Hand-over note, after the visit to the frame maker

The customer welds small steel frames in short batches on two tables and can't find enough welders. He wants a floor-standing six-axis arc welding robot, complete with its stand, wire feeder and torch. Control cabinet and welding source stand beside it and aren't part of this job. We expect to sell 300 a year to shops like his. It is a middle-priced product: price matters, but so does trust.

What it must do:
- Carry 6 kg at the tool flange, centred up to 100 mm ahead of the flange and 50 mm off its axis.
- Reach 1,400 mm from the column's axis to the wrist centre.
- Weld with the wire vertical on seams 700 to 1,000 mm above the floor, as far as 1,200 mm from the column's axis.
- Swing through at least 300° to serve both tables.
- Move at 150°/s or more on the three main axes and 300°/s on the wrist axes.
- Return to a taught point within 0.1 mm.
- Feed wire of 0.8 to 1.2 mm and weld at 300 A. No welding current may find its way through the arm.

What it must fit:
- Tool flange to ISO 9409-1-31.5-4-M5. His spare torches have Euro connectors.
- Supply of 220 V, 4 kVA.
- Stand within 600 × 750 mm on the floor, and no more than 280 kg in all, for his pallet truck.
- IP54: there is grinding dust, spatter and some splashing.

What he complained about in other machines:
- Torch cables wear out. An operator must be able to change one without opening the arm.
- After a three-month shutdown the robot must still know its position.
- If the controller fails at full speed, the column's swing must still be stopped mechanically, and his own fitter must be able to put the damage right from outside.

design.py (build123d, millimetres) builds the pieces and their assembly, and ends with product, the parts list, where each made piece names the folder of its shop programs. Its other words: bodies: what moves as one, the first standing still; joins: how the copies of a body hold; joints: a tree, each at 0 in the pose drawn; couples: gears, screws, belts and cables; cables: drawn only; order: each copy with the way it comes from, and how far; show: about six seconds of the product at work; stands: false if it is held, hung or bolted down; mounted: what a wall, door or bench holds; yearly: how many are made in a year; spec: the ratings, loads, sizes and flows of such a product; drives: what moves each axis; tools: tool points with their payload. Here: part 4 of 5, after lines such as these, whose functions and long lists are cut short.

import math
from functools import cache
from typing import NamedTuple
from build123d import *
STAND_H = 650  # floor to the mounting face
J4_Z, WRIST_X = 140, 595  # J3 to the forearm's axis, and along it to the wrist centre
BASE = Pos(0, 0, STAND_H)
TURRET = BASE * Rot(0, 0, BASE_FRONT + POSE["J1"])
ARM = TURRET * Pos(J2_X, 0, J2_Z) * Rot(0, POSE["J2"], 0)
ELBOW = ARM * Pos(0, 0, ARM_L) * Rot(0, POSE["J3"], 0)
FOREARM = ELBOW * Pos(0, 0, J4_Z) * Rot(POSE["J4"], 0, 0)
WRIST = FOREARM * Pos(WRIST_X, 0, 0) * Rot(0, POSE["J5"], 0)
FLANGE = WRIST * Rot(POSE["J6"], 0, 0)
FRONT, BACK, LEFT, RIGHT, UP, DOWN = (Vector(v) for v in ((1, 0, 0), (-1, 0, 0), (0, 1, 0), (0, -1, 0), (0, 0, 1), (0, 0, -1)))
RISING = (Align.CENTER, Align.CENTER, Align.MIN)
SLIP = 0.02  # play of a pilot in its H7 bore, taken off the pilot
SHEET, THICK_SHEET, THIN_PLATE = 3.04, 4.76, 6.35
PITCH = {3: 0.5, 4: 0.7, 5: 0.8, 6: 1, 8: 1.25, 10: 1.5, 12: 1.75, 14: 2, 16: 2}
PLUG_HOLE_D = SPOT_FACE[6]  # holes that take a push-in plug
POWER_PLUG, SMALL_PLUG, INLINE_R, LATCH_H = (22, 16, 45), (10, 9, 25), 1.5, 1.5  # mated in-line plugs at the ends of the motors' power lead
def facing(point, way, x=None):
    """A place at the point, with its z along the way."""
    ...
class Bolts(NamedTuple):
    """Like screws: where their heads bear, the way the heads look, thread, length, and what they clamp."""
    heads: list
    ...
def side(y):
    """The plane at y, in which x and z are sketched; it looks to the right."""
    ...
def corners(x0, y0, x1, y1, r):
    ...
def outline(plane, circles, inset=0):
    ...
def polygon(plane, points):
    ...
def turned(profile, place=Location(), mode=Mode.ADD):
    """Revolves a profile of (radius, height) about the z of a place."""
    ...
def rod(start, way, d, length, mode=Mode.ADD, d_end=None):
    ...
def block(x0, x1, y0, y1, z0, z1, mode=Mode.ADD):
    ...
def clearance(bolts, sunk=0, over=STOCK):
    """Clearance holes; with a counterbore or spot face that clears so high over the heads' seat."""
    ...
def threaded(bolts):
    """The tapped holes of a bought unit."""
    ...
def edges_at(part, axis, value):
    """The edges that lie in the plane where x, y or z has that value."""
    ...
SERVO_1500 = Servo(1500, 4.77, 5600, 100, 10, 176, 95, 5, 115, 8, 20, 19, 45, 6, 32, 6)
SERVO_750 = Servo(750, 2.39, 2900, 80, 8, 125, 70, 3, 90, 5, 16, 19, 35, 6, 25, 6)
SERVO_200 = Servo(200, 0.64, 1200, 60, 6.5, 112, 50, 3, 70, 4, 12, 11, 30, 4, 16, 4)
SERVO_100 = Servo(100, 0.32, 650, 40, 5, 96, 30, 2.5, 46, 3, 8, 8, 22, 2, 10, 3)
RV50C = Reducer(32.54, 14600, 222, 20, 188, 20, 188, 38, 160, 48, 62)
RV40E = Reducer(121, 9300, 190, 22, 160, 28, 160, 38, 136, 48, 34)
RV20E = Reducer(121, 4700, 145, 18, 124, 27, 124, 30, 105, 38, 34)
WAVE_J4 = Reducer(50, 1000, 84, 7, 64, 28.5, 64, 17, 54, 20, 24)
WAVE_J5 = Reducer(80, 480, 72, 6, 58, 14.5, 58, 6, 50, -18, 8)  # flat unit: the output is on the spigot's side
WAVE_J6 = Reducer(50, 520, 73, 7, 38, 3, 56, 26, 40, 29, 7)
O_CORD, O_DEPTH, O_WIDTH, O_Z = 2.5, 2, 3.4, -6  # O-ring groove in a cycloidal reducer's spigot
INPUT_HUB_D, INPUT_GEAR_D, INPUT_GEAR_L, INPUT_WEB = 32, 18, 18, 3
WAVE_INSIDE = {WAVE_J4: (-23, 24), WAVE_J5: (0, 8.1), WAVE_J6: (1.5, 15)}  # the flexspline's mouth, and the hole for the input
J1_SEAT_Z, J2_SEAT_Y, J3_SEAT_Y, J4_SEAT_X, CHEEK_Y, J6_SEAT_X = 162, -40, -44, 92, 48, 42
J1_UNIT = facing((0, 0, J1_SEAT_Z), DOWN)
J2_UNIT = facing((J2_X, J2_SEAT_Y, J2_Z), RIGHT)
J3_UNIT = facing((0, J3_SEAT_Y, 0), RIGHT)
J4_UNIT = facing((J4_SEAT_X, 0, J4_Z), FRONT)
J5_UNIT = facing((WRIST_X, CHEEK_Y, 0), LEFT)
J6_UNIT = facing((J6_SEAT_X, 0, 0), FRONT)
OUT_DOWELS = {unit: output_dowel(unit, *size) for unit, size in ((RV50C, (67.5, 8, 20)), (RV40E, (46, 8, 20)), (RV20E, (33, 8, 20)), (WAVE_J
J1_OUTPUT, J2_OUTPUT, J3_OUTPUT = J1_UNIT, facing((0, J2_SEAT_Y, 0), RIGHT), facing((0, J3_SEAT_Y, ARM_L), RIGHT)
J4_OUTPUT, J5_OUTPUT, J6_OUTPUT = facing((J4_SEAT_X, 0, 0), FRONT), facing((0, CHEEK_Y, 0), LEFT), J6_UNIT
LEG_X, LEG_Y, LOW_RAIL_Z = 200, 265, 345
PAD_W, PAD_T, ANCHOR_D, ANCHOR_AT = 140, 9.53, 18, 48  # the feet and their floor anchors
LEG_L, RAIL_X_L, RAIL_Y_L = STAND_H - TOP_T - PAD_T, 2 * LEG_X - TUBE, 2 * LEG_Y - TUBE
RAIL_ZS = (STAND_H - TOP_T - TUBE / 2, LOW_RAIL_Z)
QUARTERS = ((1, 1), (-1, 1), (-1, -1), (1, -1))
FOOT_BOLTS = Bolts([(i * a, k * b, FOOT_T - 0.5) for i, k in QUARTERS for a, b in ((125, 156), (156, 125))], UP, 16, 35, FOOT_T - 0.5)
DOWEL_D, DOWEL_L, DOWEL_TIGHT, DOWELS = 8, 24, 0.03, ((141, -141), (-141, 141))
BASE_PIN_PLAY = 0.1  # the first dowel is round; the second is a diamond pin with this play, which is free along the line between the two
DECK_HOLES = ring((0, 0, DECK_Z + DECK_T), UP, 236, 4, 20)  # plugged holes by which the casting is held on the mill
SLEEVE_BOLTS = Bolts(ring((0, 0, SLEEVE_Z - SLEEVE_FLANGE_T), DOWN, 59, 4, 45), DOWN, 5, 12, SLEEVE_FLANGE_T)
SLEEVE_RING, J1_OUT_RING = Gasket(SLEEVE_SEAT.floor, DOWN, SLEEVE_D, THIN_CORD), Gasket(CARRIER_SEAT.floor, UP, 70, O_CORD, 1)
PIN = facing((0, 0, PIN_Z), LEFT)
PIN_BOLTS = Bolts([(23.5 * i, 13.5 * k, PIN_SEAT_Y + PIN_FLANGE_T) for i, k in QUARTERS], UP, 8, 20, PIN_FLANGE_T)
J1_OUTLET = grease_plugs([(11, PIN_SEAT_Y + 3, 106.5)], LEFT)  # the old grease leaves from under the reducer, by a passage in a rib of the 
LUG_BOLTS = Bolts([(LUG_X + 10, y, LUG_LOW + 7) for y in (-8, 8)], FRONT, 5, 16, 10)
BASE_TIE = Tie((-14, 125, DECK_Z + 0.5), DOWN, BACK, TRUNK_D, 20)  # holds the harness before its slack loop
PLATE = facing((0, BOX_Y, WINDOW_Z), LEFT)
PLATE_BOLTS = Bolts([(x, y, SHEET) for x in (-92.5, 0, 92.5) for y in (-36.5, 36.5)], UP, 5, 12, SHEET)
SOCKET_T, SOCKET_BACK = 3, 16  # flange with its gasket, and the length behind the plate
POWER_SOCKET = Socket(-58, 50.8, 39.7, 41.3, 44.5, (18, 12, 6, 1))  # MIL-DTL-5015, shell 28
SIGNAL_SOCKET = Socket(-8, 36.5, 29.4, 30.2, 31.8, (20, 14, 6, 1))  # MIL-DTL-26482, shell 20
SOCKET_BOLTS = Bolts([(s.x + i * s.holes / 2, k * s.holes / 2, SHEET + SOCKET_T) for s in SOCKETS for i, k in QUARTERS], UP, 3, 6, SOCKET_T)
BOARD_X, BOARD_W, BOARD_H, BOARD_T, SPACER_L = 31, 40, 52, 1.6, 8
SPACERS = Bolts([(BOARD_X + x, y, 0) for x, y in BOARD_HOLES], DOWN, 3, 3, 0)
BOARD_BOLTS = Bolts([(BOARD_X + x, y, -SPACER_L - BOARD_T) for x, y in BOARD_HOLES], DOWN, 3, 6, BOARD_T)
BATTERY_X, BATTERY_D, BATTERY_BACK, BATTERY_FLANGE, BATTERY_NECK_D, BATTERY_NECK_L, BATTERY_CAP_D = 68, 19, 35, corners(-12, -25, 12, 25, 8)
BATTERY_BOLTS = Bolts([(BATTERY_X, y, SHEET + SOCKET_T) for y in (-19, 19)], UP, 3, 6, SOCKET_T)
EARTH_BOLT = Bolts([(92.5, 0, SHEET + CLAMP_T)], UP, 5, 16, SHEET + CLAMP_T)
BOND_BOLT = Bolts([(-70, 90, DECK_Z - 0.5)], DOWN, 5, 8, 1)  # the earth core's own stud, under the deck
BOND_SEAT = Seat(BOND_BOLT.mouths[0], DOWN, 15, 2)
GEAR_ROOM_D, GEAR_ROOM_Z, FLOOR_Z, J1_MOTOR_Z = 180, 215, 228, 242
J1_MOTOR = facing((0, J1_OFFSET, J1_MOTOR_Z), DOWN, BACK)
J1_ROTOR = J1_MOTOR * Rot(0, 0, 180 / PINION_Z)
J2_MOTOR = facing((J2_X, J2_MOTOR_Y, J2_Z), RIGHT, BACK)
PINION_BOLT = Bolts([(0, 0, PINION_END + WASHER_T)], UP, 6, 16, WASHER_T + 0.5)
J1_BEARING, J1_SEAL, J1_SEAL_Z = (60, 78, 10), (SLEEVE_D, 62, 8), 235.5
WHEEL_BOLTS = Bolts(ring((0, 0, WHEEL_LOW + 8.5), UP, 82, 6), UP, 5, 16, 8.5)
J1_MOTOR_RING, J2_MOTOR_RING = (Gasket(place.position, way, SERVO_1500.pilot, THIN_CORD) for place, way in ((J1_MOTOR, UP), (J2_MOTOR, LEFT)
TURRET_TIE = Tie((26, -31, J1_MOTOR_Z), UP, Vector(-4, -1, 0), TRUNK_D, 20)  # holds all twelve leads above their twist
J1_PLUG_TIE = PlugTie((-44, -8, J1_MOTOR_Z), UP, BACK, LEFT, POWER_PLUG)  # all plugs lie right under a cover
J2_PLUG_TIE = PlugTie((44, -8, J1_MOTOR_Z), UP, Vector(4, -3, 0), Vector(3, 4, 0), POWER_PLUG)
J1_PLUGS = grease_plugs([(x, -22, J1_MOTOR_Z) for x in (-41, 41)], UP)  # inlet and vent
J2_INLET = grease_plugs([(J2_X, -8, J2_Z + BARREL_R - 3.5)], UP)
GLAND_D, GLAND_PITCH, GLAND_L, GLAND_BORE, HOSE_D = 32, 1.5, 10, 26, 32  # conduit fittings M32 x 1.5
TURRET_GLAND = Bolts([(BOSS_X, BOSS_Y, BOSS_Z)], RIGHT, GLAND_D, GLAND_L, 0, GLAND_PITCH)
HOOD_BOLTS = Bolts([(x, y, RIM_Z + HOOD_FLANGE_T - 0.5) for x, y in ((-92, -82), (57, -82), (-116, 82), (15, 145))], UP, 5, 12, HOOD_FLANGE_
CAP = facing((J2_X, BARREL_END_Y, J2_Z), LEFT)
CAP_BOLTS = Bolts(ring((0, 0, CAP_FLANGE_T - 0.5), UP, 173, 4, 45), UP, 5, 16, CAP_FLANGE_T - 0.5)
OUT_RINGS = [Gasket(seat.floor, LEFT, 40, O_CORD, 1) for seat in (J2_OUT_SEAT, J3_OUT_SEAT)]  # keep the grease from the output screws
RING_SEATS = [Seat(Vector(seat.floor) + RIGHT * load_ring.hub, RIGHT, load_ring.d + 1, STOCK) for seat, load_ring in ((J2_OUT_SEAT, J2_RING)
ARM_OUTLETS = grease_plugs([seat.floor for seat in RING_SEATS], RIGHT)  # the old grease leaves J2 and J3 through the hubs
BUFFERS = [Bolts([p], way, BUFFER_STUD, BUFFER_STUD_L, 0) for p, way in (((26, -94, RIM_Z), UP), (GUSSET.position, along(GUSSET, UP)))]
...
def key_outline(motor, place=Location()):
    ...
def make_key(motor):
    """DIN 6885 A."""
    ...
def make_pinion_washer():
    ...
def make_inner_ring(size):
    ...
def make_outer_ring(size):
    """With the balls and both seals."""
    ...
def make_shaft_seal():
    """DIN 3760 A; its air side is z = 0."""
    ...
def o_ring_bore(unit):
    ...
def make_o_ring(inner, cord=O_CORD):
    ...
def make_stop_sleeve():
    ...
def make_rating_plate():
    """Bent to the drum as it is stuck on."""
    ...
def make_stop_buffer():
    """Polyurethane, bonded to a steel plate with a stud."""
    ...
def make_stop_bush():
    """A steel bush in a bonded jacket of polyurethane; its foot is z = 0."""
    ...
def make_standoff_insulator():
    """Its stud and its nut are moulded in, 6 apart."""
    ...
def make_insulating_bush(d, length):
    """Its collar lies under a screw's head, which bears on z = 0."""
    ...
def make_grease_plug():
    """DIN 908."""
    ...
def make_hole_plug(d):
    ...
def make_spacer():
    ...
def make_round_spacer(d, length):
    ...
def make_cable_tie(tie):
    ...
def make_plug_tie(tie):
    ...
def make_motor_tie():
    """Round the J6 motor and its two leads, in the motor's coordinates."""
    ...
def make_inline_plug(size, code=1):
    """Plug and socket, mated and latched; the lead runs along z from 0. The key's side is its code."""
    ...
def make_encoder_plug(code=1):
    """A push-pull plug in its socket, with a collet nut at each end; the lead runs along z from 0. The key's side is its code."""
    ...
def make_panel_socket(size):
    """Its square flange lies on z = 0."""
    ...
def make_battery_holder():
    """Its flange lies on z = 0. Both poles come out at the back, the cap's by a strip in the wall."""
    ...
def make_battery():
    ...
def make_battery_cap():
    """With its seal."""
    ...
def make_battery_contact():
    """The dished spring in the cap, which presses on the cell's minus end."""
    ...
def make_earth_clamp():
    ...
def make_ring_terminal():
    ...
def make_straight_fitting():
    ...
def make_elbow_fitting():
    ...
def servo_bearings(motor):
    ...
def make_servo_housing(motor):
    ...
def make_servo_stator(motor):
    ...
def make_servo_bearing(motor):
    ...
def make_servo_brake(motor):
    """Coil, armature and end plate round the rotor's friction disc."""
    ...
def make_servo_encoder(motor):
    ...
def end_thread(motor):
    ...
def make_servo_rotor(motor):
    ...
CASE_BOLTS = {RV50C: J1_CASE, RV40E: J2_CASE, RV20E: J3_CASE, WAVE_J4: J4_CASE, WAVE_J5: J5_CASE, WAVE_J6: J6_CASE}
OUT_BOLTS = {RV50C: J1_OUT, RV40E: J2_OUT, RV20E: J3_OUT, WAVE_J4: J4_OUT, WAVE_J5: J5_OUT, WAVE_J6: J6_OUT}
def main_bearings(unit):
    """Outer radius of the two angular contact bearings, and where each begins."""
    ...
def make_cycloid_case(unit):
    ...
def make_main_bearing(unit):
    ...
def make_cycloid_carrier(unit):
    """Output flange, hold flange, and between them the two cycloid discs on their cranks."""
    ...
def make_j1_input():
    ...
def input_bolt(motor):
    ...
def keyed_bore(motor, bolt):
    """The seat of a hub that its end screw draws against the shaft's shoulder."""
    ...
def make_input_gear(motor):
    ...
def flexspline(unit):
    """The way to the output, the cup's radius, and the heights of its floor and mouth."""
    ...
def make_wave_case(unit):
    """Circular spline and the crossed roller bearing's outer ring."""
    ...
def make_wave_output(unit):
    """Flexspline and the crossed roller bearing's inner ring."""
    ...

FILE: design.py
def wave_cam(unit, z=0):
    way, cup, _, mouth = flexspline(unit)
    rod((0, 0, z + mouth), UP * way, 2 * cup - 1.3, 6)


def make_j4_generator():
    with BuildPart() as generator:
        wave_cam(WAVE_J4)
        rod((0, 0, -J4_INPUT_L), UP, WAVE_J4.bore - 0.1, J4_INPUT_L + WAVE_J4.out_z - 2)
        rod((0, 0, -J4_INPUT_L), UP, J4_INPUT_D - SLIP, J4_INPUT_L - WAVE_J4.spigot_l - 0.1)
        rod((0, 0, -J4_INPUT_L), UP, J4_BORE, 2 * J4_INPUT_L, Mode.SUBTRACT)
        threaded(J4_WHEEL_BOLTS)
    return generator.part


def make_j5_generator():
    with BuildPart() as generator:
        wave_cam(WAVE_J5)
        rod((0, 0, 0), UP, SERVO_100.shaft, SERVO_100.shaft_l)
        extrude(key_outline(SERVO_100, key_seat(SERVO_100)), SERVO_100.key, mode=Mode.SUBTRACT)
    return generator.part


J6_INPUT_BOLT = Bolts([(0, 0, SERVO_100.shaft_l + INPUT_WEB)], UP, SERVO_100.end_screw, 10, INPUT_WEB)


def make_j6_generator():
    """In the motor's coordinates."""
    with BuildPart() as generator:
        wave_cam(WAVE_J6, J6_SEAT_X - J6_MOTOR.position.X)
        rod((0, 0, SERVO_100.shoulder), UP, WAVE_INSIDE[WAVE_J6][1] - 1, SERVO_100.shaft_l + INPUT_WEB - SERVO_100.shoulder)
        keyed_bore(SERVO_100, J6_INPUT_BOLT)
    return generator.part


def toothed_rim(teeth, width, middle):
    """An HTD 3M pulley between its flanges, with a groove on x."""
    r, face, deep = teeth * BELT_PITCH / math.tau - BELT_LAND, width + PULLEY_PLAY, 1.28
    with BuildSketch(Plane.XY.offset(middle - face / 2)) as rim:
        Circle(r - 0.02)
        with PolarLocations(r, teeth):
            Polygon((0.3, 1.15), (-0.65, 0.95), (-deep, 0.5), (-deep, -0.5), (-0.65, -0.95), (0.3, -1.15), align=None, mode=Mode.SUBTRACT)
    extrude(rim.sketch, face)
    for way in (UP, DOWN):
        rod(UP * middle + way * face / 2, way, 2 * r + 4, PULLEY_FLANGE)


J4_PULLEY = (J4_BELT, SERVO_200, J4_BELT_X - J4_MOTOR_X, 1)  # belt, motor, the belt's middle on the shaft, and the side of the hub
J5_PULLEY = (J5_BELT, SERVO_100, J5_BELT_Y - CHEEK_Y, -1)


def pulley_hub_z(belt, middle, hub):
    return middle + hub * ((belt.width + PULLEY_PLAY) / 2 + PULLEY_FLANGE + PULLEY_HUB_L / 2)


def set_screw_at(belt, motor, middle, hub):
    return facing((0, motor.shaft / 2 + SET_SCREW_L, pulley_hub_z(belt, middle, hub)), LEFT)


def make_keyed_pulley(belt, motor, middle, hub):
    z = pulley_hub_z(belt, middle, hub)
    with BuildPart() as pulley:
        toothed_rim(belt.small, belt.width, middle)
        rod((0, 0, z - PULLEY_HUB_L / 2), UP, PULLEY_HUB_D, PULLEY_HUB_L)
        rod((0, 0, 0), UP, motor.shaft, 2 * motor.shaft_l, Mode.SUBTRACT)
        hub_keyway(motor, 0, 2 * motor.shaft_l)
        rod((0, 0, z), LEFT, SET_SCREW_D, PULLEY_HUB_D, Mode.SUBTRACT)
    return pulley.part


def make_j4_wheel():
    with BuildPart() as wheel:
        toothed_rim(J4_BELT.large, J4_BELT.width, J4_BELT_X - J4_SEAT_X)
        rod((0, 0, 0), DOWN, J4_BORE, 2 * J4_INPUT_L, Mode.SUBTRACT)
        rod((0, 0, -J4_INPUT_L), UP, J4_INPUT_D, J4_WHEEL_PILOT, Mode.SUBTRACT)
        clearance(J4_WHEEL_BOLTS)
    return wheel.part


def belt_point(belt, s, out):
    """The point s along the belt, clockwise from the top of the motor's pulley, and so far outside the pitch line."""
    (r1, r2), a, c = belt.radii, belt.slant, belt.centres
    run, wrap = c * math.cos(a), r2 * (math.pi - 2 * a)
    if s < run:
        return (r1 + out) * math.sin(a) + s * math.cos(a), (r1 + out) * math.cos(a) - s * math.sin(a)
    if s < run + wrap:
        turn = math.pi / 2 - a - (s - run) / r2
        return c + (r2 + out) * math.cos(turn), (r2 + out) * math.sin(turn)
    if s < 2 * run + wrap:
        x, y = belt_point(belt, 2 * run + wrap - s - 1e-9, out)
        return x, -y
    turn = a - math.pi / 2 - (s - 2 * run - wrap) / r1
    return (r1 + out) * math.cos(turn), (r1 + out) * math.sin(turn)


def make_belt(belt):
    tooth = [(-u, deep) for u, deep in BELT_TOOTH[::-1]] + list(BELT_TOOTH)
    inside = [belt_point(belt, (k + 0.5) * BELT_PITCH + u, -BELT_LAND - deep) for k in range(belt.teeth) for u, deep in tooth]
    with BuildPart() as part:
        extrude(outline(Plane.XY, [(0, 0, belt.radii[0] + BELT_BACK), (belt.centres, 0, belt.radii[1] + BELT_BACK)]), belt.width / 2, both=True)
        extrude(polygon(Plane.XY, inside[::-1]), belt.width, both=True, mode=Mode.SUBTRACT)
    return part.part


# ================================================================ bought: wire feeder and torch
def feeder_outline(y, inset=0):
    return outline(side(y), corners(FEEDER_XS[0], FEEDER_ZS[0], FEEDER_XS[1], FEEDER_ZS[1], FEEDER_R), inset)


def pan_head(seat, d, way=RIGHT):
    """A slotted screw head on a bought unit."""
    turned([(0, -1), (d / 2, -1), (d / 2, 0.15 * d), (0.35 * d, 0.3 * d), (0, 0.3 * d)], facing(seat, way))
    with Locations(facing(Vector(seat) + way * 0.18 * d, way)):
        Box(2 * d, 1, d, align=RISING, mode=Mode.SUBTRACT)


def inlet_stub(y, z, d):
    """A connection on the feeder's back, with its nut."""
    rod((FEEDER_XS[0], y, z), BACK, d + 4, INLET_L)
    with BuildSketch(Plane.YZ.offset(FEEDER_XS[0])) as nut:
        with Locations((y, z)):
            RegularPolygon(d / 2 + 5, 6, major_radius=False)
    extrude(nut.sketch, -6)


def make_feeder_case():
    (back, front), (right, left), (low, top), (wire, gas, welding, control) = FEEDER_XS, FEEDER_YS, FEEDER_ZS, FEEDER_INLETS
    with BuildPart() as case:
        extrude(feeder_outline(left), left - right)
        fillet(edges_at(case, "Y", right), 3)
        extrude(feeder_outline(left, FEEDER_WALL), left - right - FEEDER_WALL - 0.5, mode=Mode.SUBTRACT)
        for label in LABELS:
            extrude(outline(side(right), label), LABEL_T)
        for x, y, z in FEEDER_BOLTS.mouths:
            wall, out = (back, -1) if x < back else (front, 1)
            ear = [(wall, z), (x + out * EAR_W / 2, z), (x + out * EAR_W / 2, z + EAR_T), (wall + out * EAR_T, z + EAR_T), (wall + out * EAR_T, z + EAR_W), (wall, z + EAR_W)]
            extrude(polygon(side(y), ear), EAR_W / 2, both=True)
        clearance(FEEDER_BOLTS)
        for x in RIVET_XS:
            rod((x, right, RIVET_Z), RIGHT, RIVET_D, 1, d_end=RIVET_D / 2)
        for x in CASE_SCREW_XS:
            pan_head((x, right, CASE_SCREW_Z), CASE_SCREW_D)
        for x in LATCH_XS:
            extrude(outline(Plane.XY.offset(top), corners(x - 11, left - 42, x + 11, left - 2, 4)), 8)
            for z, way in ((top, 1), (low, -1)):  # the latch's hook, and the hinge below
                strap = [(-12, 0), (-1, 0), (-1, 2 + DOOR_PLAY), (DOOR_T + DOOR_PLAY, 2 + DOOR_PLAY), (DOOR_T + DOOR_PLAY, -9), (DOOR_T + 2, -9), (DOOR_T + 2, 4), (-12, 4)]
                extrude(polygon(Plane.YZ.offset(x), [(left + u, z + way * v) for u, v in strap]), 8, both=True)
        for inlet in (gas, control):
            inlet_stub(*inlet)
        rod((back + 1, *gas[:2]), FRONT, 22, 30)  # gas valve
        for y, z, d in (wire, welding):
            rod((back, y, z), FRONT, d + 4, FEEDER_WALL, Mode.SUBTRACT)
        rod((front, WIRE_Y, WIRE_Z), BACK, EURO_HOLE_D, FEEDER_WALL, Mode.SUBTRACT)
    return case.part


def make_feeder_partition():
    with BuildPart() as partition:
        block(FEEDER_XS[0] + 40, FEEDER_XS[1] - 12, PARTITION_Y - PARTITION_T, PARTITION_Y, FEEDER_ZS[0] + FEEDER_WALL, FEEDER_ZS[1] - FEEDER_WALL)
        rod((ROLL_X, PARTITION_Y, ROLL_Z), RIGHT, 2 * ROLL_SHAFT, PARTITION_T, Mode.SUBTRACT)
    return partition.part


def make_insulated_inlet(inlet, hole):
    y, z, d = inlet
    with BuildPart() as insulator:
        inlet_stub(y, z, d)
        rod((FEEDER_XS[0], y, z), FRONT, d + 4, 12)
        rod((FEEDER_XS[0] - INLET_L, y, z), FRONT, hole, 2 * INLET_L, Mode.SUBTRACT)
    return insulator.part


def make_socket_insulator():
    """The flange that carries the Euro socket."""
    front, r, spigot, neck = FEEDER_XS[1], OUTLET_D / 2, EURO_HOLE_D / 2, EURO_D / 2
    with BuildPart() as insulator:
        turned([(r, front - 10), (spigot, front - 10), (spigot, front), (neck, front), (neck, PLUG_XS[0]), (r, PLUG_XS[0])], facing((0, WIRE_Y, WIRE_Z), FRONT))
        extrude(outline(Plane.YZ.offset(front), [(WIRE_Y + y, WIRE_Z + z, size) for y, z, size in ((1, 0, 21), (0, 27, 7), (-1, 0, 21), (0, -27, 7))]), 4)
        rod((front, WIRE_Y, WIRE_Z), FRONT, OUTLET_D, 4, Mode.SUBTRACT)
        for z in (-27, 27):
            pan_head((front + 4, WIRE_Y, WIRE_Z + z), PLUG_SCREW_D, FRONT)
    return insulator.part


def make_feeder_door():
    with BuildPart() as door:
        extrude(feeder_outline(FEEDER_YS[1], -2), DOOR_T, dir=LEFT)
        fillet(edges_at(door, "Y", FEEDER_YS[1] + DOOR_T), 5)
        extrude(feeder_outline(FEEDER_YS[1], FEEDER_WALL + DOOR_PLAY), 4)
        extrude(feeder_outline(FEEDER_YS[1] - 4, FEEDER_WALL + 2), DOOR_T + 1, dir=LEFT, mode=Mode.SUBTRACT)
    return door.part


def make_feed_roll():
    """The grooved roll on the gear motor's shaft."""
    r = ROLL_D / 2
    with BuildPart() as roll:
        turned([(0, -40), (ROLL_SHAFT / 2, -40), (ROLL_SHAFT / 2, -5), (r, -5), (r, -0.7), (r - 0.9, 0), (r, 0.7), (r, 5), (0, 5)], facing((ROLL_X, WIRE_Y, ROLL_Z), LEFT))
    return roll.part


def make_wire_drive():
    """The worm gear motor behind the partition; before it the wire's guides, the pressure roll on its sprung lever, the current's bar and the Euro socket's core."""
    back, (bus_y, bus_z, _) = PARTITION_Y - PARTITION_T, FEEDER_INLETS[2]
    with BuildPart() as drive:
        extrude(outline(side(back), corners(ROLL_X - 30, ROLL_Z - 50, ROLL_X + 30, ROLL_Z + 28, 12)), GEARBOX_T)
        rod((ROLL_X - 25, back - GEARBOX_T / 2, ROLL_Z - 28), BACK, GEARBOX_T - 1, 80)
        rod((ROLL_X, back, ROLL_Z), LEFT, 2 * ROLL_SHAFT, PARTITION_T)
        extrude(outline(side(PARTITION_Y), corners(ROLL_X - 50, ROLL_Z - 30, ROLL_X + 50, WIRE_Z + 45, 6)), 5, dir=LEFT)
        for x in (ROLL_X - 50, ROLL_X + 20):
            block(x, x + 30, PARTITION_Y, WIRE_Y + 8, WIRE_Z - 8, WIRE_Z + 8)
        rod((PLUG_XS[0], WIRE_Y, WIRE_Z), BACK, OUTLET_D, PLUG_XS[0] - ROLL_X - 50)
        rod((PLUG_XS[0], WIRE_Y, WIRE_Z), FRONT, EURO_D, EURO_L)
        block(ROLL_X - 40, ROLL_X - 24, PARTITION_Y, bus_y + BUS_D, bus_z - BUS_D, ROLL_Z - 24)
        rod((ROLL_X - 40, bus_y, bus_z), BACK, BUS_D, ROLL_X - 40 - FEEDER_XS[0] + INLET_L)
        rod((ROLL_X, WIRE_Y - 5, WIRE_Z + ROLL_D / 2 + 0.3), LEFT, ROLL_D, 10)
        rod((ROLL_X, PARTITION_Y, WIRE_Z + ROLL_D / 2 + 0.3), LEFT, ROLL_SHAFT, 22)
        block(ROLL_X - 42, ROLL_X + 42, PARTITION_Y, WIRE_Y - 5.5, WIRE_Z + 22, WIRE_Z + 34)
        rod((ROLL_X - 36, WIRE_Y, WIRE_Z + 5), UP, 13, 46)
        rod((ROLL_X, WIRE_Y, ROLL_Z), RIGHT, ROLL_SHAFT + 0.06, 42, Mode.SUBTRACT)
        rod((FEEDER_XS[0], WIRE_Y, WIRE_Z), FRONT, WIRE_WAY, 300, Mode.SUBTRACT)
    return drive.part


def make_torch_plug():
    """Euro connector: its nut, grip and strain relief."""
    face, grip, end = PLUG_XS
    with BuildPart() as plug:
        turned([(EURO_D / 2, face), (25, face), (25, face + 20), (21, face + 24), (19, face + 70), (20, face + 74), (17, grip), (13, grip + 3), (10, end), (WIRE_WAY / 2, end), (WIRE_WAY / 2, face + EURO_L), (EURO_D / 2, face + EURO_L)],
               facing((0, WIRE_Y, WIRE_Z), FRONT))
        add(facing((0, WIRE_Y, WIRE_Z), FRONT) * sleeve(30, 43, *PLUG_BAND_XS))
        for x in PLUG_SCREW_XS:
            pan_head((x, WIRE_Y - 18, WIRE_Z), PLUG_SCREW_D)
    return plug.part

def make_torch_body():
    with BuildPart() as body:
        turned([(WIRE_WAY / 2, TORCH_TOP_X), (9.5, TORCH_TOP_X), (12, TORCH_TOP_X + 35), (TORCH_D / 2, TORCH_TOP_X + 40), (TORCH_D / 2, NECK_X - 8), (10, NECK_X), (WIRE_WAY / 2, NECK_X)], facing((0, 0, TORCH_Z), FRONT))
        with BuildSketch(side(TORCH_PIN[1] - TORCH_PIN_L - 0.3)):
            SlotCenterPoint((NECK_X, TORCH_Z), (TORCH_PIN[0], TORCH_Z), TORCH_PIN_D + SLIP)
        extrude(amount=-TORCH_PIN_L, mode=Mode.SUBTRACT)
    return body.part


def make_torch_neck():
    with BuildPart() as neck:
        add(facing((0, 0, TORCH_Z), FRONT) * sleeve(WIRE_WAY, NECK_D, NECK_X, NECK_BEND_X))
        with BuildSketch(Plane.YZ.offset(NECK_BEND_X)):
            with Locations((0, TORCH_Z)):
                Circle(NECK_D / 2)
                Circle(WIRE_WAY / 2, mode=Mode.SUBTRACT)
        revolve(axis=Axis((NECK_BEND_X, 0, TORCH_Z - NECK_R), LEFT), revolution_arc=NECK_ANGLE)
        add(NOZZLE * sleeve(WIRE_WAY, NECK_D, -NECK_END, 15))
    return neck.part


def make_gas_nozzle():
    with BuildPart() as nozzle:
        turned([(NECK_D / 2, 0), (NOZZLE_D / 2, 0), (NOZZLE_D / 2, NOZZLE_L - 18), (7.5, NOZZLE_L), (6, NOZZLE_L), (8, NOZZLE_L - 18), (8, 14), (NECK_D / 2, 14)])
    return nozzle.part


def make_contact_tip():
    with BuildPart() as tip:
        turned([(WIRE_WAY / 2, 15), (5, 15), (5, 28), (3, 28), (3, NOZZLE_L - 5), (2, NOZZLE_L - 1), (0.6, NOZZLE_L - 1), (0.6, 26), (WIRE_WAY / 2, 25)])
        for way in (FRONT, LEFT, BACK, RIGHT):
            rod((0, 0, 21), way, 3, 6, Mode.SUBTRACT)  # gas ports
    return tip.part


def make_lead_plug(d):
    """The plug or coupling at the far end of a feeder lead."""
    with BuildPart() as plug:
        turned([(0, 0), (d / 2 + 1, 0), (d / 2 + 5, 20), (d / 2 + 5, 55), (d / 2, 55), (d / 2, 70), (0, 70)])
    return plug.part


# ================================================================ where everything sits
LINKS = {"frame": BASE, "turret": TURRET, "lower arm": ARM, "elbow": ELBOW, "forearm": FOREARM, "wrist": WRIST, "flange": FLANGE}
MOTOR_NAMES = {SERVO_1500: "Main motor", SERVO_750: "Elbow motor", SERVO_200: "Roll motor", SERVO_100: "Wrist motor"}
MOTORS = {  # size, the link that carries it, and the places of its housing and its rotor
    "J1": (SERVO_1500, "turret", J1_MOTOR, J1_ROTOR), "J2": (SERVO_1500, "turret", J2_MOTOR, J2_MOTOR), "J3": (SERVO_750, "elbow", J3_MOTOR, J3_MOTOR),
    "J4": (SERVO_200, "elbow", J4_MOTOR, J4_ROTOR), "J5": (SERVO_100, "forearm", J5_MOTOR, J5_ROTOR), "J6": (SERVO_100, "wrist", J6_MOTOR, J6_MOTOR)}
REDUCERS = {  # size, the link that carries its case and its place there, and the link of its output
    "J1": (RV50C, "turret", J1_UNIT, "frame"), "J2": (RV40E, "turret", J2_UNIT, "lower arm"), "J3": (RV20E, "elbow", J3_UNIT, "lower arm"),
    "J4": (WAVE_J4, "elbow", J4_UNIT, "forearm"), "J5": (WAVE_J5, "forearm", J5_UNIT, "wrist"), "J6": (WAVE_J6, "wrist", J6_UNIT, "flange")}
CASES = {joint: LINKS[link] * place for joint, (_, link, place, _) in REDUCERS.items()}
OUTPUTS = {"J1": BASE * J1_OUTPUT, "J2": ARM * J2_OUTPUT, "J3": ARM * J3_OUTPUT, "J4": FOREARM * J4_OUTPUT, "J5": WRIST * J5_OUTPUT, "J6": FLANGE * J6_OUTPUT}
STATORS = {joint: LINKS[link] * place for joint, (_, link, place, _) in MOTORS.items()}
ROTORS = {joint: LINKS[link] * place for joint, (_, link, _, place) in MOTORS.items()}
BOARD_AT, BATTERY_AT = BASE * PLATE * facing((BOARD_X, 0, -SPACER_L), DOWN), BASE * PLATE * Pos(BATTERY_X, 0, SHEET)
ARM_FITTINGS = [facing(p, RIGHT, Vector(math.cos(math.radians(a)), 0, math.sin(math.radians(a)))) for p, a in zip(ARM_GLANDS.heads, GLAND_TURNS)]
FLOOR_PLUGS = [facing((LEAD_END[0] + 45 * k, LEAD_END[1], d / 2 + 5 - STAND_H), LEFT) for k, (_, _, d) in enumerate(FEEDER_INLETS)]

PLUG_TIES = dict(zip(MOTORS, (("turret", J1_PLUG_TIE), ("turret", J2_PLUG_TIE), ("elbow", J3_PLUG_TIE), ("elbow", J4_PLUG_TIE), ("forearm", J5_PLUG_TIE), ("forearm", J6_PLUG_TIE))))
TIES = {"Base": ("frame", BASE_TIE), "Turret": ("turret", TURRET_TIE), "Inlet": ("elbow", INLET_TIE), "Elbow": ("elbow", ELBOW_TIE), "Fork": ("forearm", FORK_TIE), "Loop": ("forearm", LOOP_TIE),
        **{f"{joint} plug": tie for joint, tie in PLUG_TIES.items()}}
GREASE_PLUGS = ((TURRET, J1_PLUGS), (TURRET, J2_INLET), (ELBOW, J3_INLET), (ARM, ARM_OUTLETS), (BASE, J1_OUTLET))
PLUG_NAMES = {  # power plug, encoder plug and their tie; J6's have a key code of their own, since they lie beside J5's
    "J1": ("Power plug", "Encoder plug", "Main plug tie"), "J2": ("Power plug", "Encoder plug", "Main plug tie"), "J3": ("Power plug", "Encoder plug", "Elbow plug tie"),
    "J4": ("Small plug", "Encoder plug", "Small plug tie"), "J5": ("Small plug", "Encoder plug", "Small plug tie"), "J6": ("J6 power plug", "J6 encoder plug", "Small plug tie")}

# The screws of reducers, motors and stops are class 12.9, the others 8.8; all go in with medium threadlocker. Their names give only the sizes
SCREWS = {  # the body that they move with, a place, and the screws as they stand there
    "Foot screw": ("frame", BASE, FOOT_BOLTS), "Zero block screw": ("frame", BASE, LUG_BOLTS), "Sleeve screw": ("frame", BASE, SLEEVE_BOLTS), "Bonding screw": ("frame", BASE, BOND_BOLT),
    "Plate screw": ("frame", BASE * PLATE, PLATE_BOLTS), "Socket screw": ("frame", BASE * PLATE, SOCKET_BOLTS), "Board screw": ("frame", BASE * PLATE, BOARD_BOLTS),
    "Battery screw": ("frame", BASE * PLATE, BATTERY_BOLTS), "Earth screw": ("frame", BASE * PLATE, EARTH_BOLT), "J1 stop screw": ("frame", BASE * PIN, PIN_BOLTS),
    **{f"{joint} case screw": (link, CASES[joint], CASE_BOLTS[unit]) for joint, (unit, link, _, _) in REDUCERS.items()},
    **{f"{joint} output screw": (link, OUTPUTS[joint], OUT_BOLTS[unit]) for joint, (unit, _, _, link) in REDUCERS.items()},
    **{f"{joint} motor screw": (link, STATORS[joint], J6_MOTOR_BOLTS if joint == "J6" else motor.bolts) for joint, (motor, link, _, _) in MOTORS.items()},
    **{f"{name} tie screw": (link, LINKS[link], tie.bolts) for name, (link, tie) in TIES.items()},
    "Centre gear screw": ("J1 input", TURRET, WHEEL_BOLTS), "J1 end screw": ("J1 rotor", ROTORS["J1"], PINION_BOLT), "J2 end screw": ("J2 rotor", ROTORS["J2"], input_bolt(SERVO_1500)),
    "J3 end screw": ("J3 rotor", ROTORS["J3"], input_bolt(SERVO_750)), "J6 end screw": ("J6 rotor", ROTORS["J6"], J6_INPUT_BOLT), "J4 pulley screw": ("J4 input", ELBOW * J4_INPUT, J4_WHEEL_BOLTS),
    "Hood screw": ("turret", TURRET, HOOD_BOLTS), "Shoulder cap screw": ("turret", TURRET * CAP, CAP_BOLTS),
    "Shoulder lid screw": ("lower arm", ARM * SHOULDER_LID_AT, SHOULDER_LID.bolts), "Elbow lid screw": ("lower arm", ARM * ELBOW_LID_AT, ELBOW_LID.bolts),
    "J3 stop screw": ("elbow", ELBOW, STOP_BOLT), "Rear lid screw": ("elbow", ELBOW * REAR_LID_AT, REAR_LID.bolts), "Elbow cover screw": ("elbow", ELBOW, SIDE_BOLTS), "Bracket screw": ("elbow", ELBOW, BRACKET_BOLTS),
    "Tray screw": ("elbow", ELBOW, TRAY_BOLTS), "Feeder screw": ("elbow", ELBOW, FEEDER_BOLTS),
    "Fork screw": ("forearm", FOREARM, NECK_BOLTS), "Motor plate screw": ("forearm", STATORS["J5"], MOTOR_PLATE_BOLTS), "Trunnion screw": ("forearm", FOREARM * TRUNNION, TRUNNION_BOLTS),
    "Left cover screw": ("forearm", FOREARM * COVERS[0], COVER_BOLTS), "Right cover screw": ("forearm", FOREARM * COVERS[1], COVER_BOLTS),
    "Tool screw": ("flange", FLANGE, TOOL_BOLTS), "Clamp screw": ("flange", FLANGE, CLAMP_BOLTS)}


def spots(frame, bolts):
    return [frame * facing(p, bolts.way) for p in bolts.heads]


def screws(name):
    _, frame, bolts = SCREWS[name]
    return [place * make_cap_screw(bolts.d, bolts.length) for place in spots(frame, bolts)]


def gasket(frame, o_ring):
    return frame * facing(o_ring.below(o_ring.seat.depth / 2), o_ring.way) * make_o_ring(o_ring.bore, o_ring.cord)


def tie_post(frame, tie):
    return frame * facing(tie.foot, tie.way) * make_round_spacer(tie.bolts.d, tie.post)


def diamond_pin(joint):
    """It is pressed into its link with the lands across the radius."""
    dowel = OUT_DOWELS[REDUCERS[joint][0]]
    return OUTPUTS[joint] * facing(dowel.middle, dowel.way) * make_diamond_pin(dowel.d, dowel.length)


def on_leads(name, piece):
    """One copy for each motor that has that plug or tie."""
    return [LINKS[link] * [*tie.plugs, tie.eye][PLUG_NAMES[joint].index(name)] * piece for joint, (link, tie) in PLUG_TIES.items() if name in PLUG_NAMES[joint]]


def on_motors(places, size, make):
    """One copy on each motor of that size."""
    piece = make(size)
    return [places[joint] * piece for joint in MOTORS if MOTORS[joint][0] == size]


def motor_keys(size):
    return [ROTORS[joint] * key_seat(size) * make_key(size) for joint in MOTORS if MOTORS[joint][0] == size]


def motor_bearings(size):
    return [STATORS[joint] * seat * make_servo_bearing(size) for joint in MOTORS if MOTORS[joint][0] == size for seat in servo_bearings(size)]


def reducer_bearings(joint):
    unit = REDUCERS[joint][0]
    return [CASES[joint] * Pos(0, 0, z) * make_main_bearing(unit) for z in main_bearings(unit)[1]]


if __name__ == "__main__":
    leg, short_rail, long_rail, foot, fork_cover = make_stand_leg(), make_short_rail(), make_long_rail(), make_stand_foot(), make_fork_cover()
    assembly = Compound(children=[
        BASE * make_stand_top(),  # Stand top-1
        *[Pos(i * LEG_X, k * LEG_Y, 0) * Rot(0, 0, 90 * n) * foot for n, (i, k) in enumerate(QUARTERS)],  # Stand foot
        *[Pos(i * LEG_X, k * LEG_Y, PAD_T + LEG_L / 2) * leg for i, k in QUARTERS],  # Stand leg
        *[facing((0, k * LEG_Y, z), FRONT) * short_rail for k in (-1, 1) for z in RAIL_ZS],  # Short rail
        *[facing((i * LEG_X, 0, z), LEFT) * long_rail for i in (-1, 1) for z in RAIL_ZS],  # Long rail
        BASE * Pos(*DOWELS[0], -DOWEL_L / 2) * make_dowel(DOWEL_D, DOWEL_L),  # Base dowel-1
        BASE * facing(DOWELS[1], UP, Vector(DOWELS[1]) - Vector(DOWELS[0])) * make_diamond_pin(DOWEL_D, DOWEL_L, BASE_PIN_PLAY),  # Base diamond pin-1
        BASE * make_base(),  # Base-1
        *screws("Foot screw"),  # Foot screw
        BASE * make_zero_block(),  # Zero block-1
        *screws("Zero block screw"),  # Zero block screw
        BASE * make_rating_plate(),  # Rating plate-1
        BASE * PIN * make_stop_pin(),  # Stop pin-1
        BASE * PIN * make_stop_sleeve(),  # Stop sleeve-1
        *screws("J1 stop screw"),  # J1 stop screw
        *[diamond_pin(joint) for joint in ("J1", "J2", "J3")],  # Main dowel
        *[diamond_pin(joint) for joint in ("J4", "J5", "J6")],  # Wrist dowel
        BASE * make_cable_sleeve(),  # Cable sleeve-1
        BASE * make_sleeve_liner(),  # Sleeve liner-1
        gasket(BASE, SLEEVE_RING),  # Sleeve O-ring-1
        gasket(BASE, J1_OUT_RING),  # J1 output O-ring-1
        *screws("Sleeve screw"),  # Sleeve screw
        BASE * facing(BOND_SEAT.floor, DOWN, LEFT) * make_ring_terminal(),  # Ring terminal-1
        *screws("Bonding screw"),  # Bonding screw
        tie_post(BASE, BASE_TIE),  # Tie post-1
        BASE * BASE_TIE.eye * make_cable_tie(BASE_TIE),  # Base tie-1
        *screws("Base tie screw"),  # Base tie screw
        BASE * PLATE * make_connector_plate(),  # Connector plate-1
        *screws("Plate screw"),  # Plate screw
        BASE * PLATE * Pos(POWER_SOCKET.x, 0, SHEET) * make_panel_socket(POWER_SOCKET),  # Power socket-1
        BASE * PLATE * Pos(SIGNAL_SOCKET.x, 0, SHEET) * make_panel_socket(SIGNAL_SOCKET),  # Signal socket-1
        *screws("Socket screw"),  # Socket screw
        *[place * make_spacer() for place in spots(BASE * PLATE, SPACERS)],  # Board spacer
        BOARD_AT * make_battery_board(),  # Battery board-1
        *screws("Board screw"),  # Board screw
        BATTERY_AT * make_battery_holder(),  # Battery holder-1
        BATTERY_AT * make_battery(),  # Battery-1
        BATTERY_AT * make_battery_cap(),  # Battery cap-1
        BATTERY_AT * make_battery_contact(),  # Battery contact-1
        *screws("Battery screw"),  # Battery screw
        BASE * PLATE * Pos(EARTH_BOLT.mouths[0] + UP * SHEET) * make_earth_clamp(),  # Earth clamp-1
        *screws("Earth screw"),  # Earth screw

        *on_motors(STATORS, SERVO_1500, make_servo_housing),  # Main motor housing
        *on_motors(STATORS, SERVO_1500, make_servo_stator),  # Main motor stator
        *on_motors(STATORS, SERVO_1500, make_servo_brake),  # Main motor brake
        *on_motors(STATORS, SERVO_1500, make_servo_encoder),  # Main motor encoder
        *motor_bearings(SERVO_1500),  # Main motor bearing
        *on_motors(ROTORS, SERVO_1500, make_servo_rotor),  # Main motor rotor
        *motor_keys(SERVO_1500),  # Main motor key
        *on_motors(STATORS, SERVO_750, make_servo_housing),  # Elbow motor housing
        *on_motors(STATORS, SERVO_750, make_servo_stator),  # Elbow motor stator
        *on_motors(STATORS, SERVO_750, make_servo_brake),  # Elbow motor brake
        *on_motors(STATORS, SERVO_750, make_servo_encoder),  # Elbow motor encoder
        *motor_bearings(SERVO_750),  # Elbow motor bearing
        *on_motors(ROTORS, SERVO_750, make_servo_rotor),  # Elbow motor rotor
        *motor_keys(SERVO_750),  # Elbow motor key
        *on_motors(STATORS, SERVO_200, make_servo_housing),  # Roll motor housing
        *on_motors(STATORS, SERVO_200, make_servo_stator),  # Roll motor stator
        *on_motors(STATORS, SERVO_200, make_servo_brake),  # Roll motor brake
        *on_motors(STATORS, SERVO_200, make_servo_encoder),  # Roll motor encoder
        *motor_bearings(SERVO_200),  # Roll motor bearing
        *on_motors(ROTORS, SERVO_200, make_servo_rotor),  # Roll motor rotor
        *motor_keys(SERVO_200),  # Roll motor key
        *on_motors(STATORS, SERVO_100, make_servo_housing),  # Wrist motor housing
        *on_motors(STATORS, SERVO_100, make_servo_stator),  # Wrist motor stator
        *on_motors(STATORS, SERVO_100, make_servo_brake),  # Wrist motor brake
        *on_motors(STATORS, SERVO_100, make_servo_encoder),  # Wrist motor encoder
        *motor_bearings(SERVO_100),  # Wrist motor bearing
        *on_motors(ROTORS, SERVO_100, make_servo_rotor),  # Wrist motor rotor
        *motor_keys(SERVO_100),  # Wrist motor key
        *on_leads("Power plug", make_inline_plug(POWER_PLUG)),  # Power plug
        *on_leads("Small plug", make_inline_plug(SMALL_PLUG)),  # Small plug
        *on_leads("J6 power plug", make_inline_plug(SMALL_PLUG, -1)),  # J6 power plug
        *on_leads("Encoder plug", make_encoder_plug()),  # Encoder plug
        *on_leads("J6 encoder plug", make_encoder_plug(-1)),  # J6 encoder plug
        *on_leads("Main plug tie", make_plug_tie(J1_PLUG_TIE)),  # Main plug tie
        *on_leads("Elbow plug tie", make_plug_tie(J3_PLUG_TIE)),  # Elbow plug tie
        *on_leads("Small plug tie", make_plug_tie(J4_PLUG_TIE)),  # Small plug tie
        *screws("J1 plug tie screw"),  # J1 plug tie screw
        *screws("J2 plug tie screw"),  # J2 plug tie screw
        *screws("J3 plug tie screw"),  # J3 plug tie screw
        *screws("J4 plug tie screw"),  # J4 plug tie screw
        *screws("J5 plug tie screw"),  # J5 plug tie screw
        *screws("J6 plug tie screw"),  # J6 plug tie screw

        TURRET * make_turret(),  # Turret-1
        CASES["J1"] * make_cycloid_case(RV50C),  # J1 reducer case-1
        *reducer_bearings("J1"),  # J1 main bearing
        OUTPUTS["J1"] * make_cycloid_carrier(RV50C),  # J1 reducer output-1
        TURRET * make_j1_input(),  # J1 reducer input-1
        CASES["J1"] * Pos(0, 0, O_Z) * make_o_ring(o_ring_bore(RV50C)),  # J1 O-ring-1
        *screws("J1 case screw"),  # J1 case screw
        *screws("J1 output screw"),  # J1 output screw
        TURRET * make_centre_gear(),  # Centre gear-1
        *screws("Centre gear screw"),  # Centre gear screw
        TURRET * Pos(0, 0, GEAR_ROOM_Z) * make_outer_ring(J1_BEARING),  # J1 bearing outer ring-1
        TURRET * Pos(0, 0, GEAR_ROOM_Z) * make_inner_ring(J1_BEARING),  # J1 bearing inner ring-1
        TURRET * facing((0, 0, J1_SEAL_Z), DOWN) * make_shaft_seal(),  # Shaft seal-1
        ROTORS["J1"] * make_j1_pinion(),  # J1 pinion-1
        ROTORS["J1"] * make_pinion_washer(),  # Pinion washer-1
        *screws("J1 end screw"),  # J1 end screw
        *screws("J1 motor screw"),  # J1 motor screw
        *[gasket(TURRET, o_ring) for o_ring in (J1_MOTOR_RING, J2_MOTOR_RING)],  # Main motor O-ring
        tie_post(TURRET, TURRET_TIE),  # Tie post-2
        TURRET * TURRET_TIE.eye * make_cable_tie(TURRET_TIE),  # Turret tie-1
        *screws("Turret tie screw"),  # Turret tie screw
        TURRET * make_hood(),  # Hood-1
        *screws("Hood screw"),  # Hood screw
        *[place * make_grease_plug() for frame, plugs in GREASE_PLUGS for place in spots(frame, plugs)],  # Grease plug
        spots(TURRET, TURRET_GLAND)[0] * make_straight_fitting(),  # Turret fitting-1

        CASES["J2"] * make_cycloid_case(RV40E),  # J2 reducer case-1
        *reducer_bearings("J2"),  # J2 main bearing
        OUTPUTS["J2"] * make_cycloid_carrier(RV40E),  # J2 reducer output-1
        ROTORS["J2"] * make_input_gear(SERVO_1500),  # J2 reducer input-1
        CASES["J2"] * Pos(0, 0, O_Z) * make_o_ring(o_ring_bore(RV40E)),  # J2 O-ring-1
        *screws("J2 case screw"),  # J2 case screw
        *screws("J2 output screw"),  # J2 output screw
        *screws("J2 end screw"),  # J2 end screw
        *screws("J2 motor screw"),  # J2 motor screw
        TURRET * CAP * make_shoulder_cap(),  # Shoulder cap-1
        *screws("Shoulder cap screw"),  # Shoulder cap screw
        *[spots(TURRET, stud)[0] * make_stop_buffer() for stud in BUFFERS],  # Stop buffer
        ARM * make_lower_arm(),  # Lower arm-1
        *[gasket(ARM, o_ring) for o_ring in OUT_RINGS],  # Arm O-ring
        *[ARM * facing(p, LEFT) * make_hole_plug(ARM_VENT_D) for p in ARM_VENTS],  # Arm plug
        ARM * facing(RING_SEATS[0].floor, RIGHT) * make_j2_load_ring(),  # J2 load ring-1
        ARM * facing(RING_SEATS[1].floor, RIGHT) * make_j3_load_ring(),  # J3 load ring-1
        ARM * SHOULDER_LID_AT * make_shoulder_lid(),  # Shoulder lid-1
        *screws("Shoulder lid screw"),  # Shoulder lid screw
        ARM * ELBOW_LID_AT * make_elbow_lid(),  # Elbow lid-1
        *screws("Elbow lid screw"),  # Elbow lid screw
        *[ARM * place * make_elbow_fitting() for place in ARM_FITTINGS],  # Arm fitting

        ELBOW * make_elbow_housing(),  # Elbow housing-1
        CASES["J3"] * make_cycloid_case(RV20E),  # J3 reducer case-1
        *reducer_bearings("J3"),  # J3 main bearing
        OUTPUTS["J3"] * make_cycloid_carrier(RV20E),  # J3 reducer output-1
        ROTORS["J3"] * make_input_gear(SERVO_750),  # J3 reducer input-1
        CASES["J3"] * Pos(0, 0, O_Z) * make_o_ring(o_ring_bore(RV20E)),  # J3 O-ring-1
        *screws("J3 case screw"),  # J3 case screw
        *screws("J3 output screw"),  # J3 output screw
        *screws("J3 end screw"),  # J3 end screw
        *screws("J3 motor screw"),  # J3 motor screw
        gasket(ELBOW, J3_MOTOR_RING),  # Elbow motor O-ring-1
        ELBOW * facing(STOP_BORE.floor, RIGHT) * make_stop_bush(),  # Stop bush-1
        *screws("J3 stop screw"),  # J3 stop screw
        tie_post(ELBOW, ELBOW_TIE),  # Tie post-3
        ELBOW * ELBOW_TIE.eye * make_cable_tie(ELBOW_TIE),  # Wrist lead tie-1
        *screws("Elbow tie screw"),  # Elbow tie screw
        tie_post(ELBOW, INLET_TIE),  # Tie post-4
        ELBOW * INLET_TIE.eye * make_cable_tie(INLET_TIE),  # Inlet tie-1
        *screws("Inlet tie screw"),  # Inlet tie screw
        spots(ELBOW, ELBOW_GLAND)[0] * make_straight_fitting(),  # Elbow fitting-1
        ELBOW * make_elbow_cover(),  # Elbow cover-1
        *screws("Elbow cover screw"),  # Elbow cover screw
        ELBOW * REAR_LID_AT * make_rear_lid(),  # Rear lid-1
        *screws("Rear lid screw"),  # Rear lid screw

        CASES["J4"] * make_wave_case(WAVE_J4),  # J4 reducer case-1
        OUTPUTS["J4"] * make_wave_output(WAVE_J4),  # J4 reducer output-1
        ELBOW * J4_INPUT * make_j4_generator(),  # J4 reducer input-1
        *screws("J4 case screw"),  # J4 case screw
        *screws("J4 output screw"),  # J4 output screw
        ELBOW * J4_INPUT * make_j4_wheel(),  # J4 large pulley-1
        *screws("J4 pulley screw"),  # J4 pulley screw
        ROTORS["J4"] * make_keyed_pulley(*J4_PULLEY),  # J4 small pulley-1
        ELBOW * J4_BELT_AT * make_belt(J4_BELT),  # J4 belt-1
        ELBOW * make_j4_bracket(),  # J4 bracket-1
        *screws("J4 motor screw"),  # J4 motor screw
        *screws("Bracket screw"),  # Bracket screw

        ELBOW * facing((J4_BEARING_X, 0, J4_Z), FRONT) * make_outer_ring(J4_BEARING),  # J4 bearing outer ring-1
        ELBOW * facing((J4_BEARING_X, 0, J4_Z), FRONT) * make_inner_ring(J4_BEARING),  # J4 bearing inner ring-1
        FOREARM * make_forearm_tube(),  # Forearm tube-1
        FOREARM * make_cable_liner(),  # Cable liner-1
        FOREARM * facing(NECK_DOWEL, FRONT) * make_diamond_pin(NECK_DOWEL_D, NECK_DOWEL_L),  # Fork dowel-1
        FOREARM * make_fork(),  # Fork-1
        *screws("Fork screw"),  # Fork screw
        *[place * make_hole_plug(PLUG_HOLE_D) for place in [FOREARM * facing((GAP_X, y, z), FRONT) for _, y, z in NECK_BOLTS.heads] + [BASE * Pos(p) for p in DECK_HOLES]],  # Hole plug
        FOREARM * FORK_TIE.eye * make_cable_tie(FORK_TIE),  # Wrist lead tie-2
        *screws("Fork tie screw"),  # Fork tie screw
        tie_post(FOREARM, LOOP_TIE),  # Loop post-1
        FOREARM * LOOP_TIE.eye * make_cable_tie(LOOP_TIE),  # Loop tie-1
        *screws("Loop tie screw"),  # Loop tie screw
        *[FOREARM * place * fork_cover for place in COVERS],  # Fork cover
        *screws("Left cover screw"),  # Left cover screw
        *screws("Right cover screw"),  # Right cover screw

        CASES["J5"] * make_wave_case(WAVE_J5),  # J5 reducer case-1
        OUTPUTS["J5"] * make_wave_output(WAVE_J5),  # J5 reducer output-1
        FOREARM * J5_INPUT * make_j5_generator(),  # J5 reducer input-1
        FOREARM * J5_INPUT * key_seat(SERVO_100) * make_key(SERVO_100),  # J5 input key-1
        *screws("J5 case screw"),  # J5 case screw
        *screws("J5 output screw"),  # J5 output screw
        *[place * make_keyed_pulley(*J5_PULLEY) for place in (ROTORS["J5"], FOREARM * J5_INPUT)],  # J5 pulley
        *[place * set_screw_at(*pulley) * make_set_screw() for place, pulley in ((ROTORS["J4"], J4_PULLEY), (ROTORS["J5"], J5_PULLEY), (FOREARM * J5_INPUT, J5_PULLEY))],  # Set screw
        FOREARM * J5_BELT_AT * make_belt(J5_BELT),  # J5 belt-1
        STATORS["J5"] * make_j5_motor_plate(),  # J5 motor plate-1
        *screws("J5 motor screw"),  # J5 motor screw
        *screws("Motor plate screw"),  # Motor plate screw
        FOREARM * TRUNNION * make_trunnion(),  # Trunnion-1
        *screws("Trunnion screw"),  # Trunnion screw
        WRIST * make_lead_spool(),  # Lead spool-1
        WRIST * facing(J5_BEARING_SEAT.floor, RIGHT) * make_outer_ring(J5_BEARING),  # J5 bearing outer ring-1
        WRIST * facing(J5_BEARING_SEAT.floor, RIGHT) * make_inner_ring(J5_BEARING),  # J5 bearing inner ring-1
        WRIST * make_wrist_body(),  # Wrist body-1

        WRIST * make_j6_adapter(),  # J6 adapter-1
        CASES["J6"] * make_wave_case(WAVE_J6),  # J6 reducer case-1
        OUTPUTS["J6"] * make_wave_output(WAVE_J6),  # J6 reducer output-1
        ROTORS["J6"] * make_j6_generator(),  # J6 reducer input-1
        *screws("J6 case screw"),  # J6 case screw
        *screws("J6 output screw"),  # J6 output screw
        *screws("J6 end screw"),  # J6 end screw
        *screws("J6 motor screw"),  # J6 motor screw
        STATORS["J6"] * make_motor_tie(),  # Motor tie-1
        FLANGE * make_tool_flange(),  # Tool flange-1
        gasket(FLANGE, J6_OUT_RING),  # J6 output O-ring-1
        FLANGE * facing(Vector(TOOL_PIN) + BACK * TOOL_PIN_IN, FRONT) * make_dowel(TOOL_PIN_D, TOOL_PIN_L),  # Tool dowel-1
        FLANGE * make_insulating_disc(),  # Insulating disc-1
        FLANGE * make_torch_holder(),  # Torch holder-1
        FLANGE * facing(TORCH_PIN, RIGHT) * make_dowel(TORCH_PIN_D, TORCH_PIN_L),  # Torch dowel-1
        *[place * make_insulating_bush(TOOL_BOLTS.d, HOLDER_T - 0.2) for place in spots(FLANGE, TOOL_BOLTS)],  # Tool bush
        *screws("Tool screw"),  # Tool screw
        *screws("Clamp screw"),  # Clamp screw
        FLANGE * make_torch_body(),  # Torch body-1
        FLANGE * make_torch_neck(),  # Torch neck-1
        FLANGE * NOZZLE * make_gas_nozzle(),  # Gas nozzle-1
        FLANGE * NOZZLE * make_contact_tip(),  # Contact tip-1

        ELBOW * make_feeder_tray(),  # Feeder tray-1
        *screws("Tray screw"),  # Tray screw
        *[place * make_standoff_insulator() for place in spots(ELBOW, FEEDER_STUDS)],  # Feeder spacer
        ELBOW * make_feeder_case(),  # Feeder case-1
        ELBOW * make_feeder_door(),  # Feeder door-1
        ELBOW * make_wire_drive(),  # Wire drive-1
        ELBOW * make_feed_roll(),  # Feed roll-1
        ELBOW * make_feeder_partition(),  # Feeder partition-1
        ELBOW * make_socket_insulator(),  # Socket insulator-1
        ELBOW * make_insulated_inlet(FEEDER_INLETS[0], WIRE_WAY),  # Wire inlet-1
        ELBOW * make_insulated_inlet(FEEDER_INLETS[2], BUS_D),  # Welding inlet-1
        *screws("Feeder screw"),  # Feeder screw
        ELBOW * make_torch_plug(),  # Torch plug-1
        BASE * FLOOR_PLUGS[0] * make_lead_plug(FEEDER_INLETS[0][2]),  # Conduit coupling-1
        BASE * FLOOR_PLUGS[1] * make_lead_plug(FEEDER_INLETS[1][2]),  # Gas coupling-1
        BASE * FLOOR_PLUGS[2] * make_lead_plug(FEEDER_INLETS[2][2]),  # Welding plug-1
        BASE * FLOOR_PLUGS[3] * make_lead_plug(FEEDER_INLETS[3][2]),  # Control plug-1
    ])


# ================================================================ parts list
BLUE, GREY = "#1a3aa6 paint", "#3c4144 paint"


def made(material, finish, *names):
    return {name: {"folder": name.lower().replace(" ", "_"), "material": material, "finish": finish} for name in names}


def bought(name, material, finish, grams, threads=()):
    return {"bought": name, "material": material, "finish": finish, "grams": round(grams, 1), **({"threads": list(threads)} if threads else {})}


def xyz(vector):
    return [round(v, 4) for v in vector]


def female(bolts):
    return [{"male": False, "d": bolts.d, "pitch": bolts.pitch, "from": xyz(p), "to": xyz(p - bolts.way * bolts.thread)} for p in bolts.mouths]


def male(d, pitch, length):
    return [{"male": True, "d": d, "pitch": pitch, "from": [0, 0, 0], "to": [0, 0, -length]}]


def servo_parts(motor):
    name, grams = MOTOR_NAMES[motor], motor.grams
    sold = f"AC servo motor 220 V {motor.watts} W, {motor.torque} N m, {motor.side} mm flange, with shaft seal, flying leads, 24 V holding brake and 17-bit absolute encoder"
    return {f"{name} housing": bought(sold, "aluminium", "black paint", 0.26 * grams), f"{name} stator": bought(sold, "electrical steel", "copper", 0.36 * grams),
            f"{name} rotor": bought(sold, "steel", "bright steel", 0.2 * grams, female(end_thread(motor))), f"{name} brake": bought(sold, "steel", "zinc steel", 0.14 * grams),
            f"{name} encoder": bought(sold, "FR4", "green plastic", 0.02 * grams), f"{name} bearing": bought(sold, "bearing steel", "ground steel", 0.01 * grams),
            f"{name} key": key(motor)}


def key(motor):
    return bought(f"parallel key DIN6885 A {motor.key} x {motor.key} x {motor.key_l}, steel C45", "steel C45", "bright steel", 0.0075 * motor.key ** 2 * motor.key_l)


def reducer_parts(joint, kind, input_threads=()):
    unit = REDUCERS[joint][0]
    sold, cycloid = f"{kind}, {unit.ratio} to 1", "cycloidal" in kind
    parts = {f"{joint} reducer case": bought(sold, "alloy steel", BLUE if joint == "J6" else "blackened steel", (0.34 if cycloid else 0.68) * unit.grams),
             f"{joint} reducer output": bought(sold, "alloy steel", "ground steel", (0.52 if cycloid else 0.18) * unit.grams, female(OUT_BOLTS[unit])),
             f"{joint} reducer input": bought(sold, "alloy steel", "bright steel", (0.03 if cycloid else 0.14) * unit.grams, input_threads)}
    if cycloid:
        parts |= {f"{joint} main bearing": bought(sold, "bearing steel", "ground steel", 0.055 * unit.grams), f"{joint} O-ring": {"bought": f"ORING {o_ring_bore(unit)}x{O_CORD}"}}
    return parts


def bearing_parts(joint, sold, grams):
    return {f"{joint} bearing {ring} ring": bought(sold, "bearing steel", "ground steel", share * grams) for ring, share in (("outer", 0.6), ("inner", 0.4))}


def pulley(belt, teeth, bore, grams, threads=()):
    return bought(f"timing pulley HTD 3M, {teeth} teeth, {belt.width} mm belt, bore {bore}", "aluminium 6061", "aluminium", grams, threads)


def round_spacer(d, length):
    return bought(f"aluminium round spacer M{d} x {length}, plain, outside {2 * d}", "aluminium", "aluminium", 0.006 * d * d * length)


def insulating_bush(d, length):
    return bought(f"insulating shoulder bush for M{d}, {length} long, glass-epoxy G10", "FR4", "#b9b27a plastic", 0.04 * length + 0.2)


def set_thread(belt, motor, middle, hub):
    z = pulley_hub_z(belt, middle, hub)
    return [{"male": False, "d": SET_SCREW_D, "pitch": PITCH[SET_SCREW_D], "from": [0, motor.shaft / 2, z], "to": [0, PULLEY_HUB_D / 2, z]}]


FEEDER, TORCH = "cased wire feed gear motor 24 V 80 W for wire of 0.8 to 1.2 mm, with gas valve and Euro socket, closed to IP54, its drive insulated from its case", "air-cooled robot MIG torch 350 A with jacketed, keyed body, 35 degree neck, cable and Euro plug"
EURO_THREAD = {"d": EURO_D, "pitch": 2, "from": [PLUG_XS[0], WIRE_Y, WIRE_Z], "to": [PLUG_XS[0] + EURO_L, WIRE_Y, WIRE_Z]}
BATTERY_CAP = "screw cap M20x1.5 of the battery holder, with contact spring and seal"
BATTERY_THREAD = {"d": BATTERY_NECK_D, "pitch": 1.5, "from": [0, 0, SOCKET_T], "to": [0, 0, SOCKET_T + BATTERY_NECK_L]}
FITTING_THREAD = male(GLAND_D, GLAND_PITCH, GLAND_L)
PIECES = {
    **made("mild steel S235", GREY, "Stand top", "Stand foot", "Stand leg", "Short rail", "Long rail"),
    # The iron castings are stress-relieved and the aluminium ones treated to T6 before they are machined; that has no step of its own
    **made("ductile iron", BLUE, "Base", "Turret"),
    **made("aluminium A356", BLUE, "Hood", "Shoulder cap", "Lower arm", "Elbow housing", "Elbow cover", "Forearm tube", "Fork", "Fork cover", "Wrist body"),
    **made("aluminium 6061-T6", BLUE, "Shoulder lid", "Elbow lid", "Rear lid", "J6 adapter", "Zero block"),
    **made("aluminium 6061-T6", "aluminium", "Torch holder"),
    **made("structural steel S355", "zinc steel", "J2 load ring", "J3 load ring"),
    **made("mild steel S235", "zinc steel", "Connector plate", "J4 bracket", "J5 motor plate", "Stop pin"),
    **made("mild steel S235", "black paint", "Feeder tray"),
    **made("steel C45", "bright steel", "Cable sleeve", "Trunnion"),
    **made("steel C45", BLUE, "Tool flange"),
    **made("phenolic laminate", "#4a2c1a plastic", "Insulating disc"),
    **made("case-hardening steel 16MnCr5", "ground steel", "J1 pinion", "Centre gear"),
    **made("acetal (POM)", "white plastic", "Cable liner", "Sleeve liner", "Lead spool"),
    **made("FR4", "green plastic", "Battery board"),
    **{name: part for motor in MOTOR_NAMES for name, part in servo_parts(motor).items()},
    **reducer_parts("J1", "hollow cycloidal reducer 50C with main bearings and lip seal, 490 N m", female(WHEEL_BOLTS)),
    **reducer_parts("J2", "cycloidal reducer 40E with main bearings and lip seal, 412 N m"),
    **reducer_parts("J3", "cycloidal reducer 20E with main bearings and lip seal, 167 N m"),
    **reducer_parts("J4", "sealed hollow strain wave reducer 17 with crossed roller bearing, 16 N m", female(J4_WHEEL_BOLTS)),
    **reducer_parts("J5", "sealed flat strain wave reducer 17 with crossed roller bearing and input shaft, 15 N m"),
    **reducer_parts("J6", "strain wave reducer 14 with crossed roller bearing and lip seals on input and output, 5.4 N m"),
    **bearing_parts("J1", "thin section bearing 60 x 78 x 10, radial, 11.4 kN", 103),
    **bearing_parts("J4", "sealed thin section bearing 70 x 90 x 10, radial, 12.7 kN", 134),
    **bearing_parts("J5", "BEARING 6805", 22),  # with two lip seals
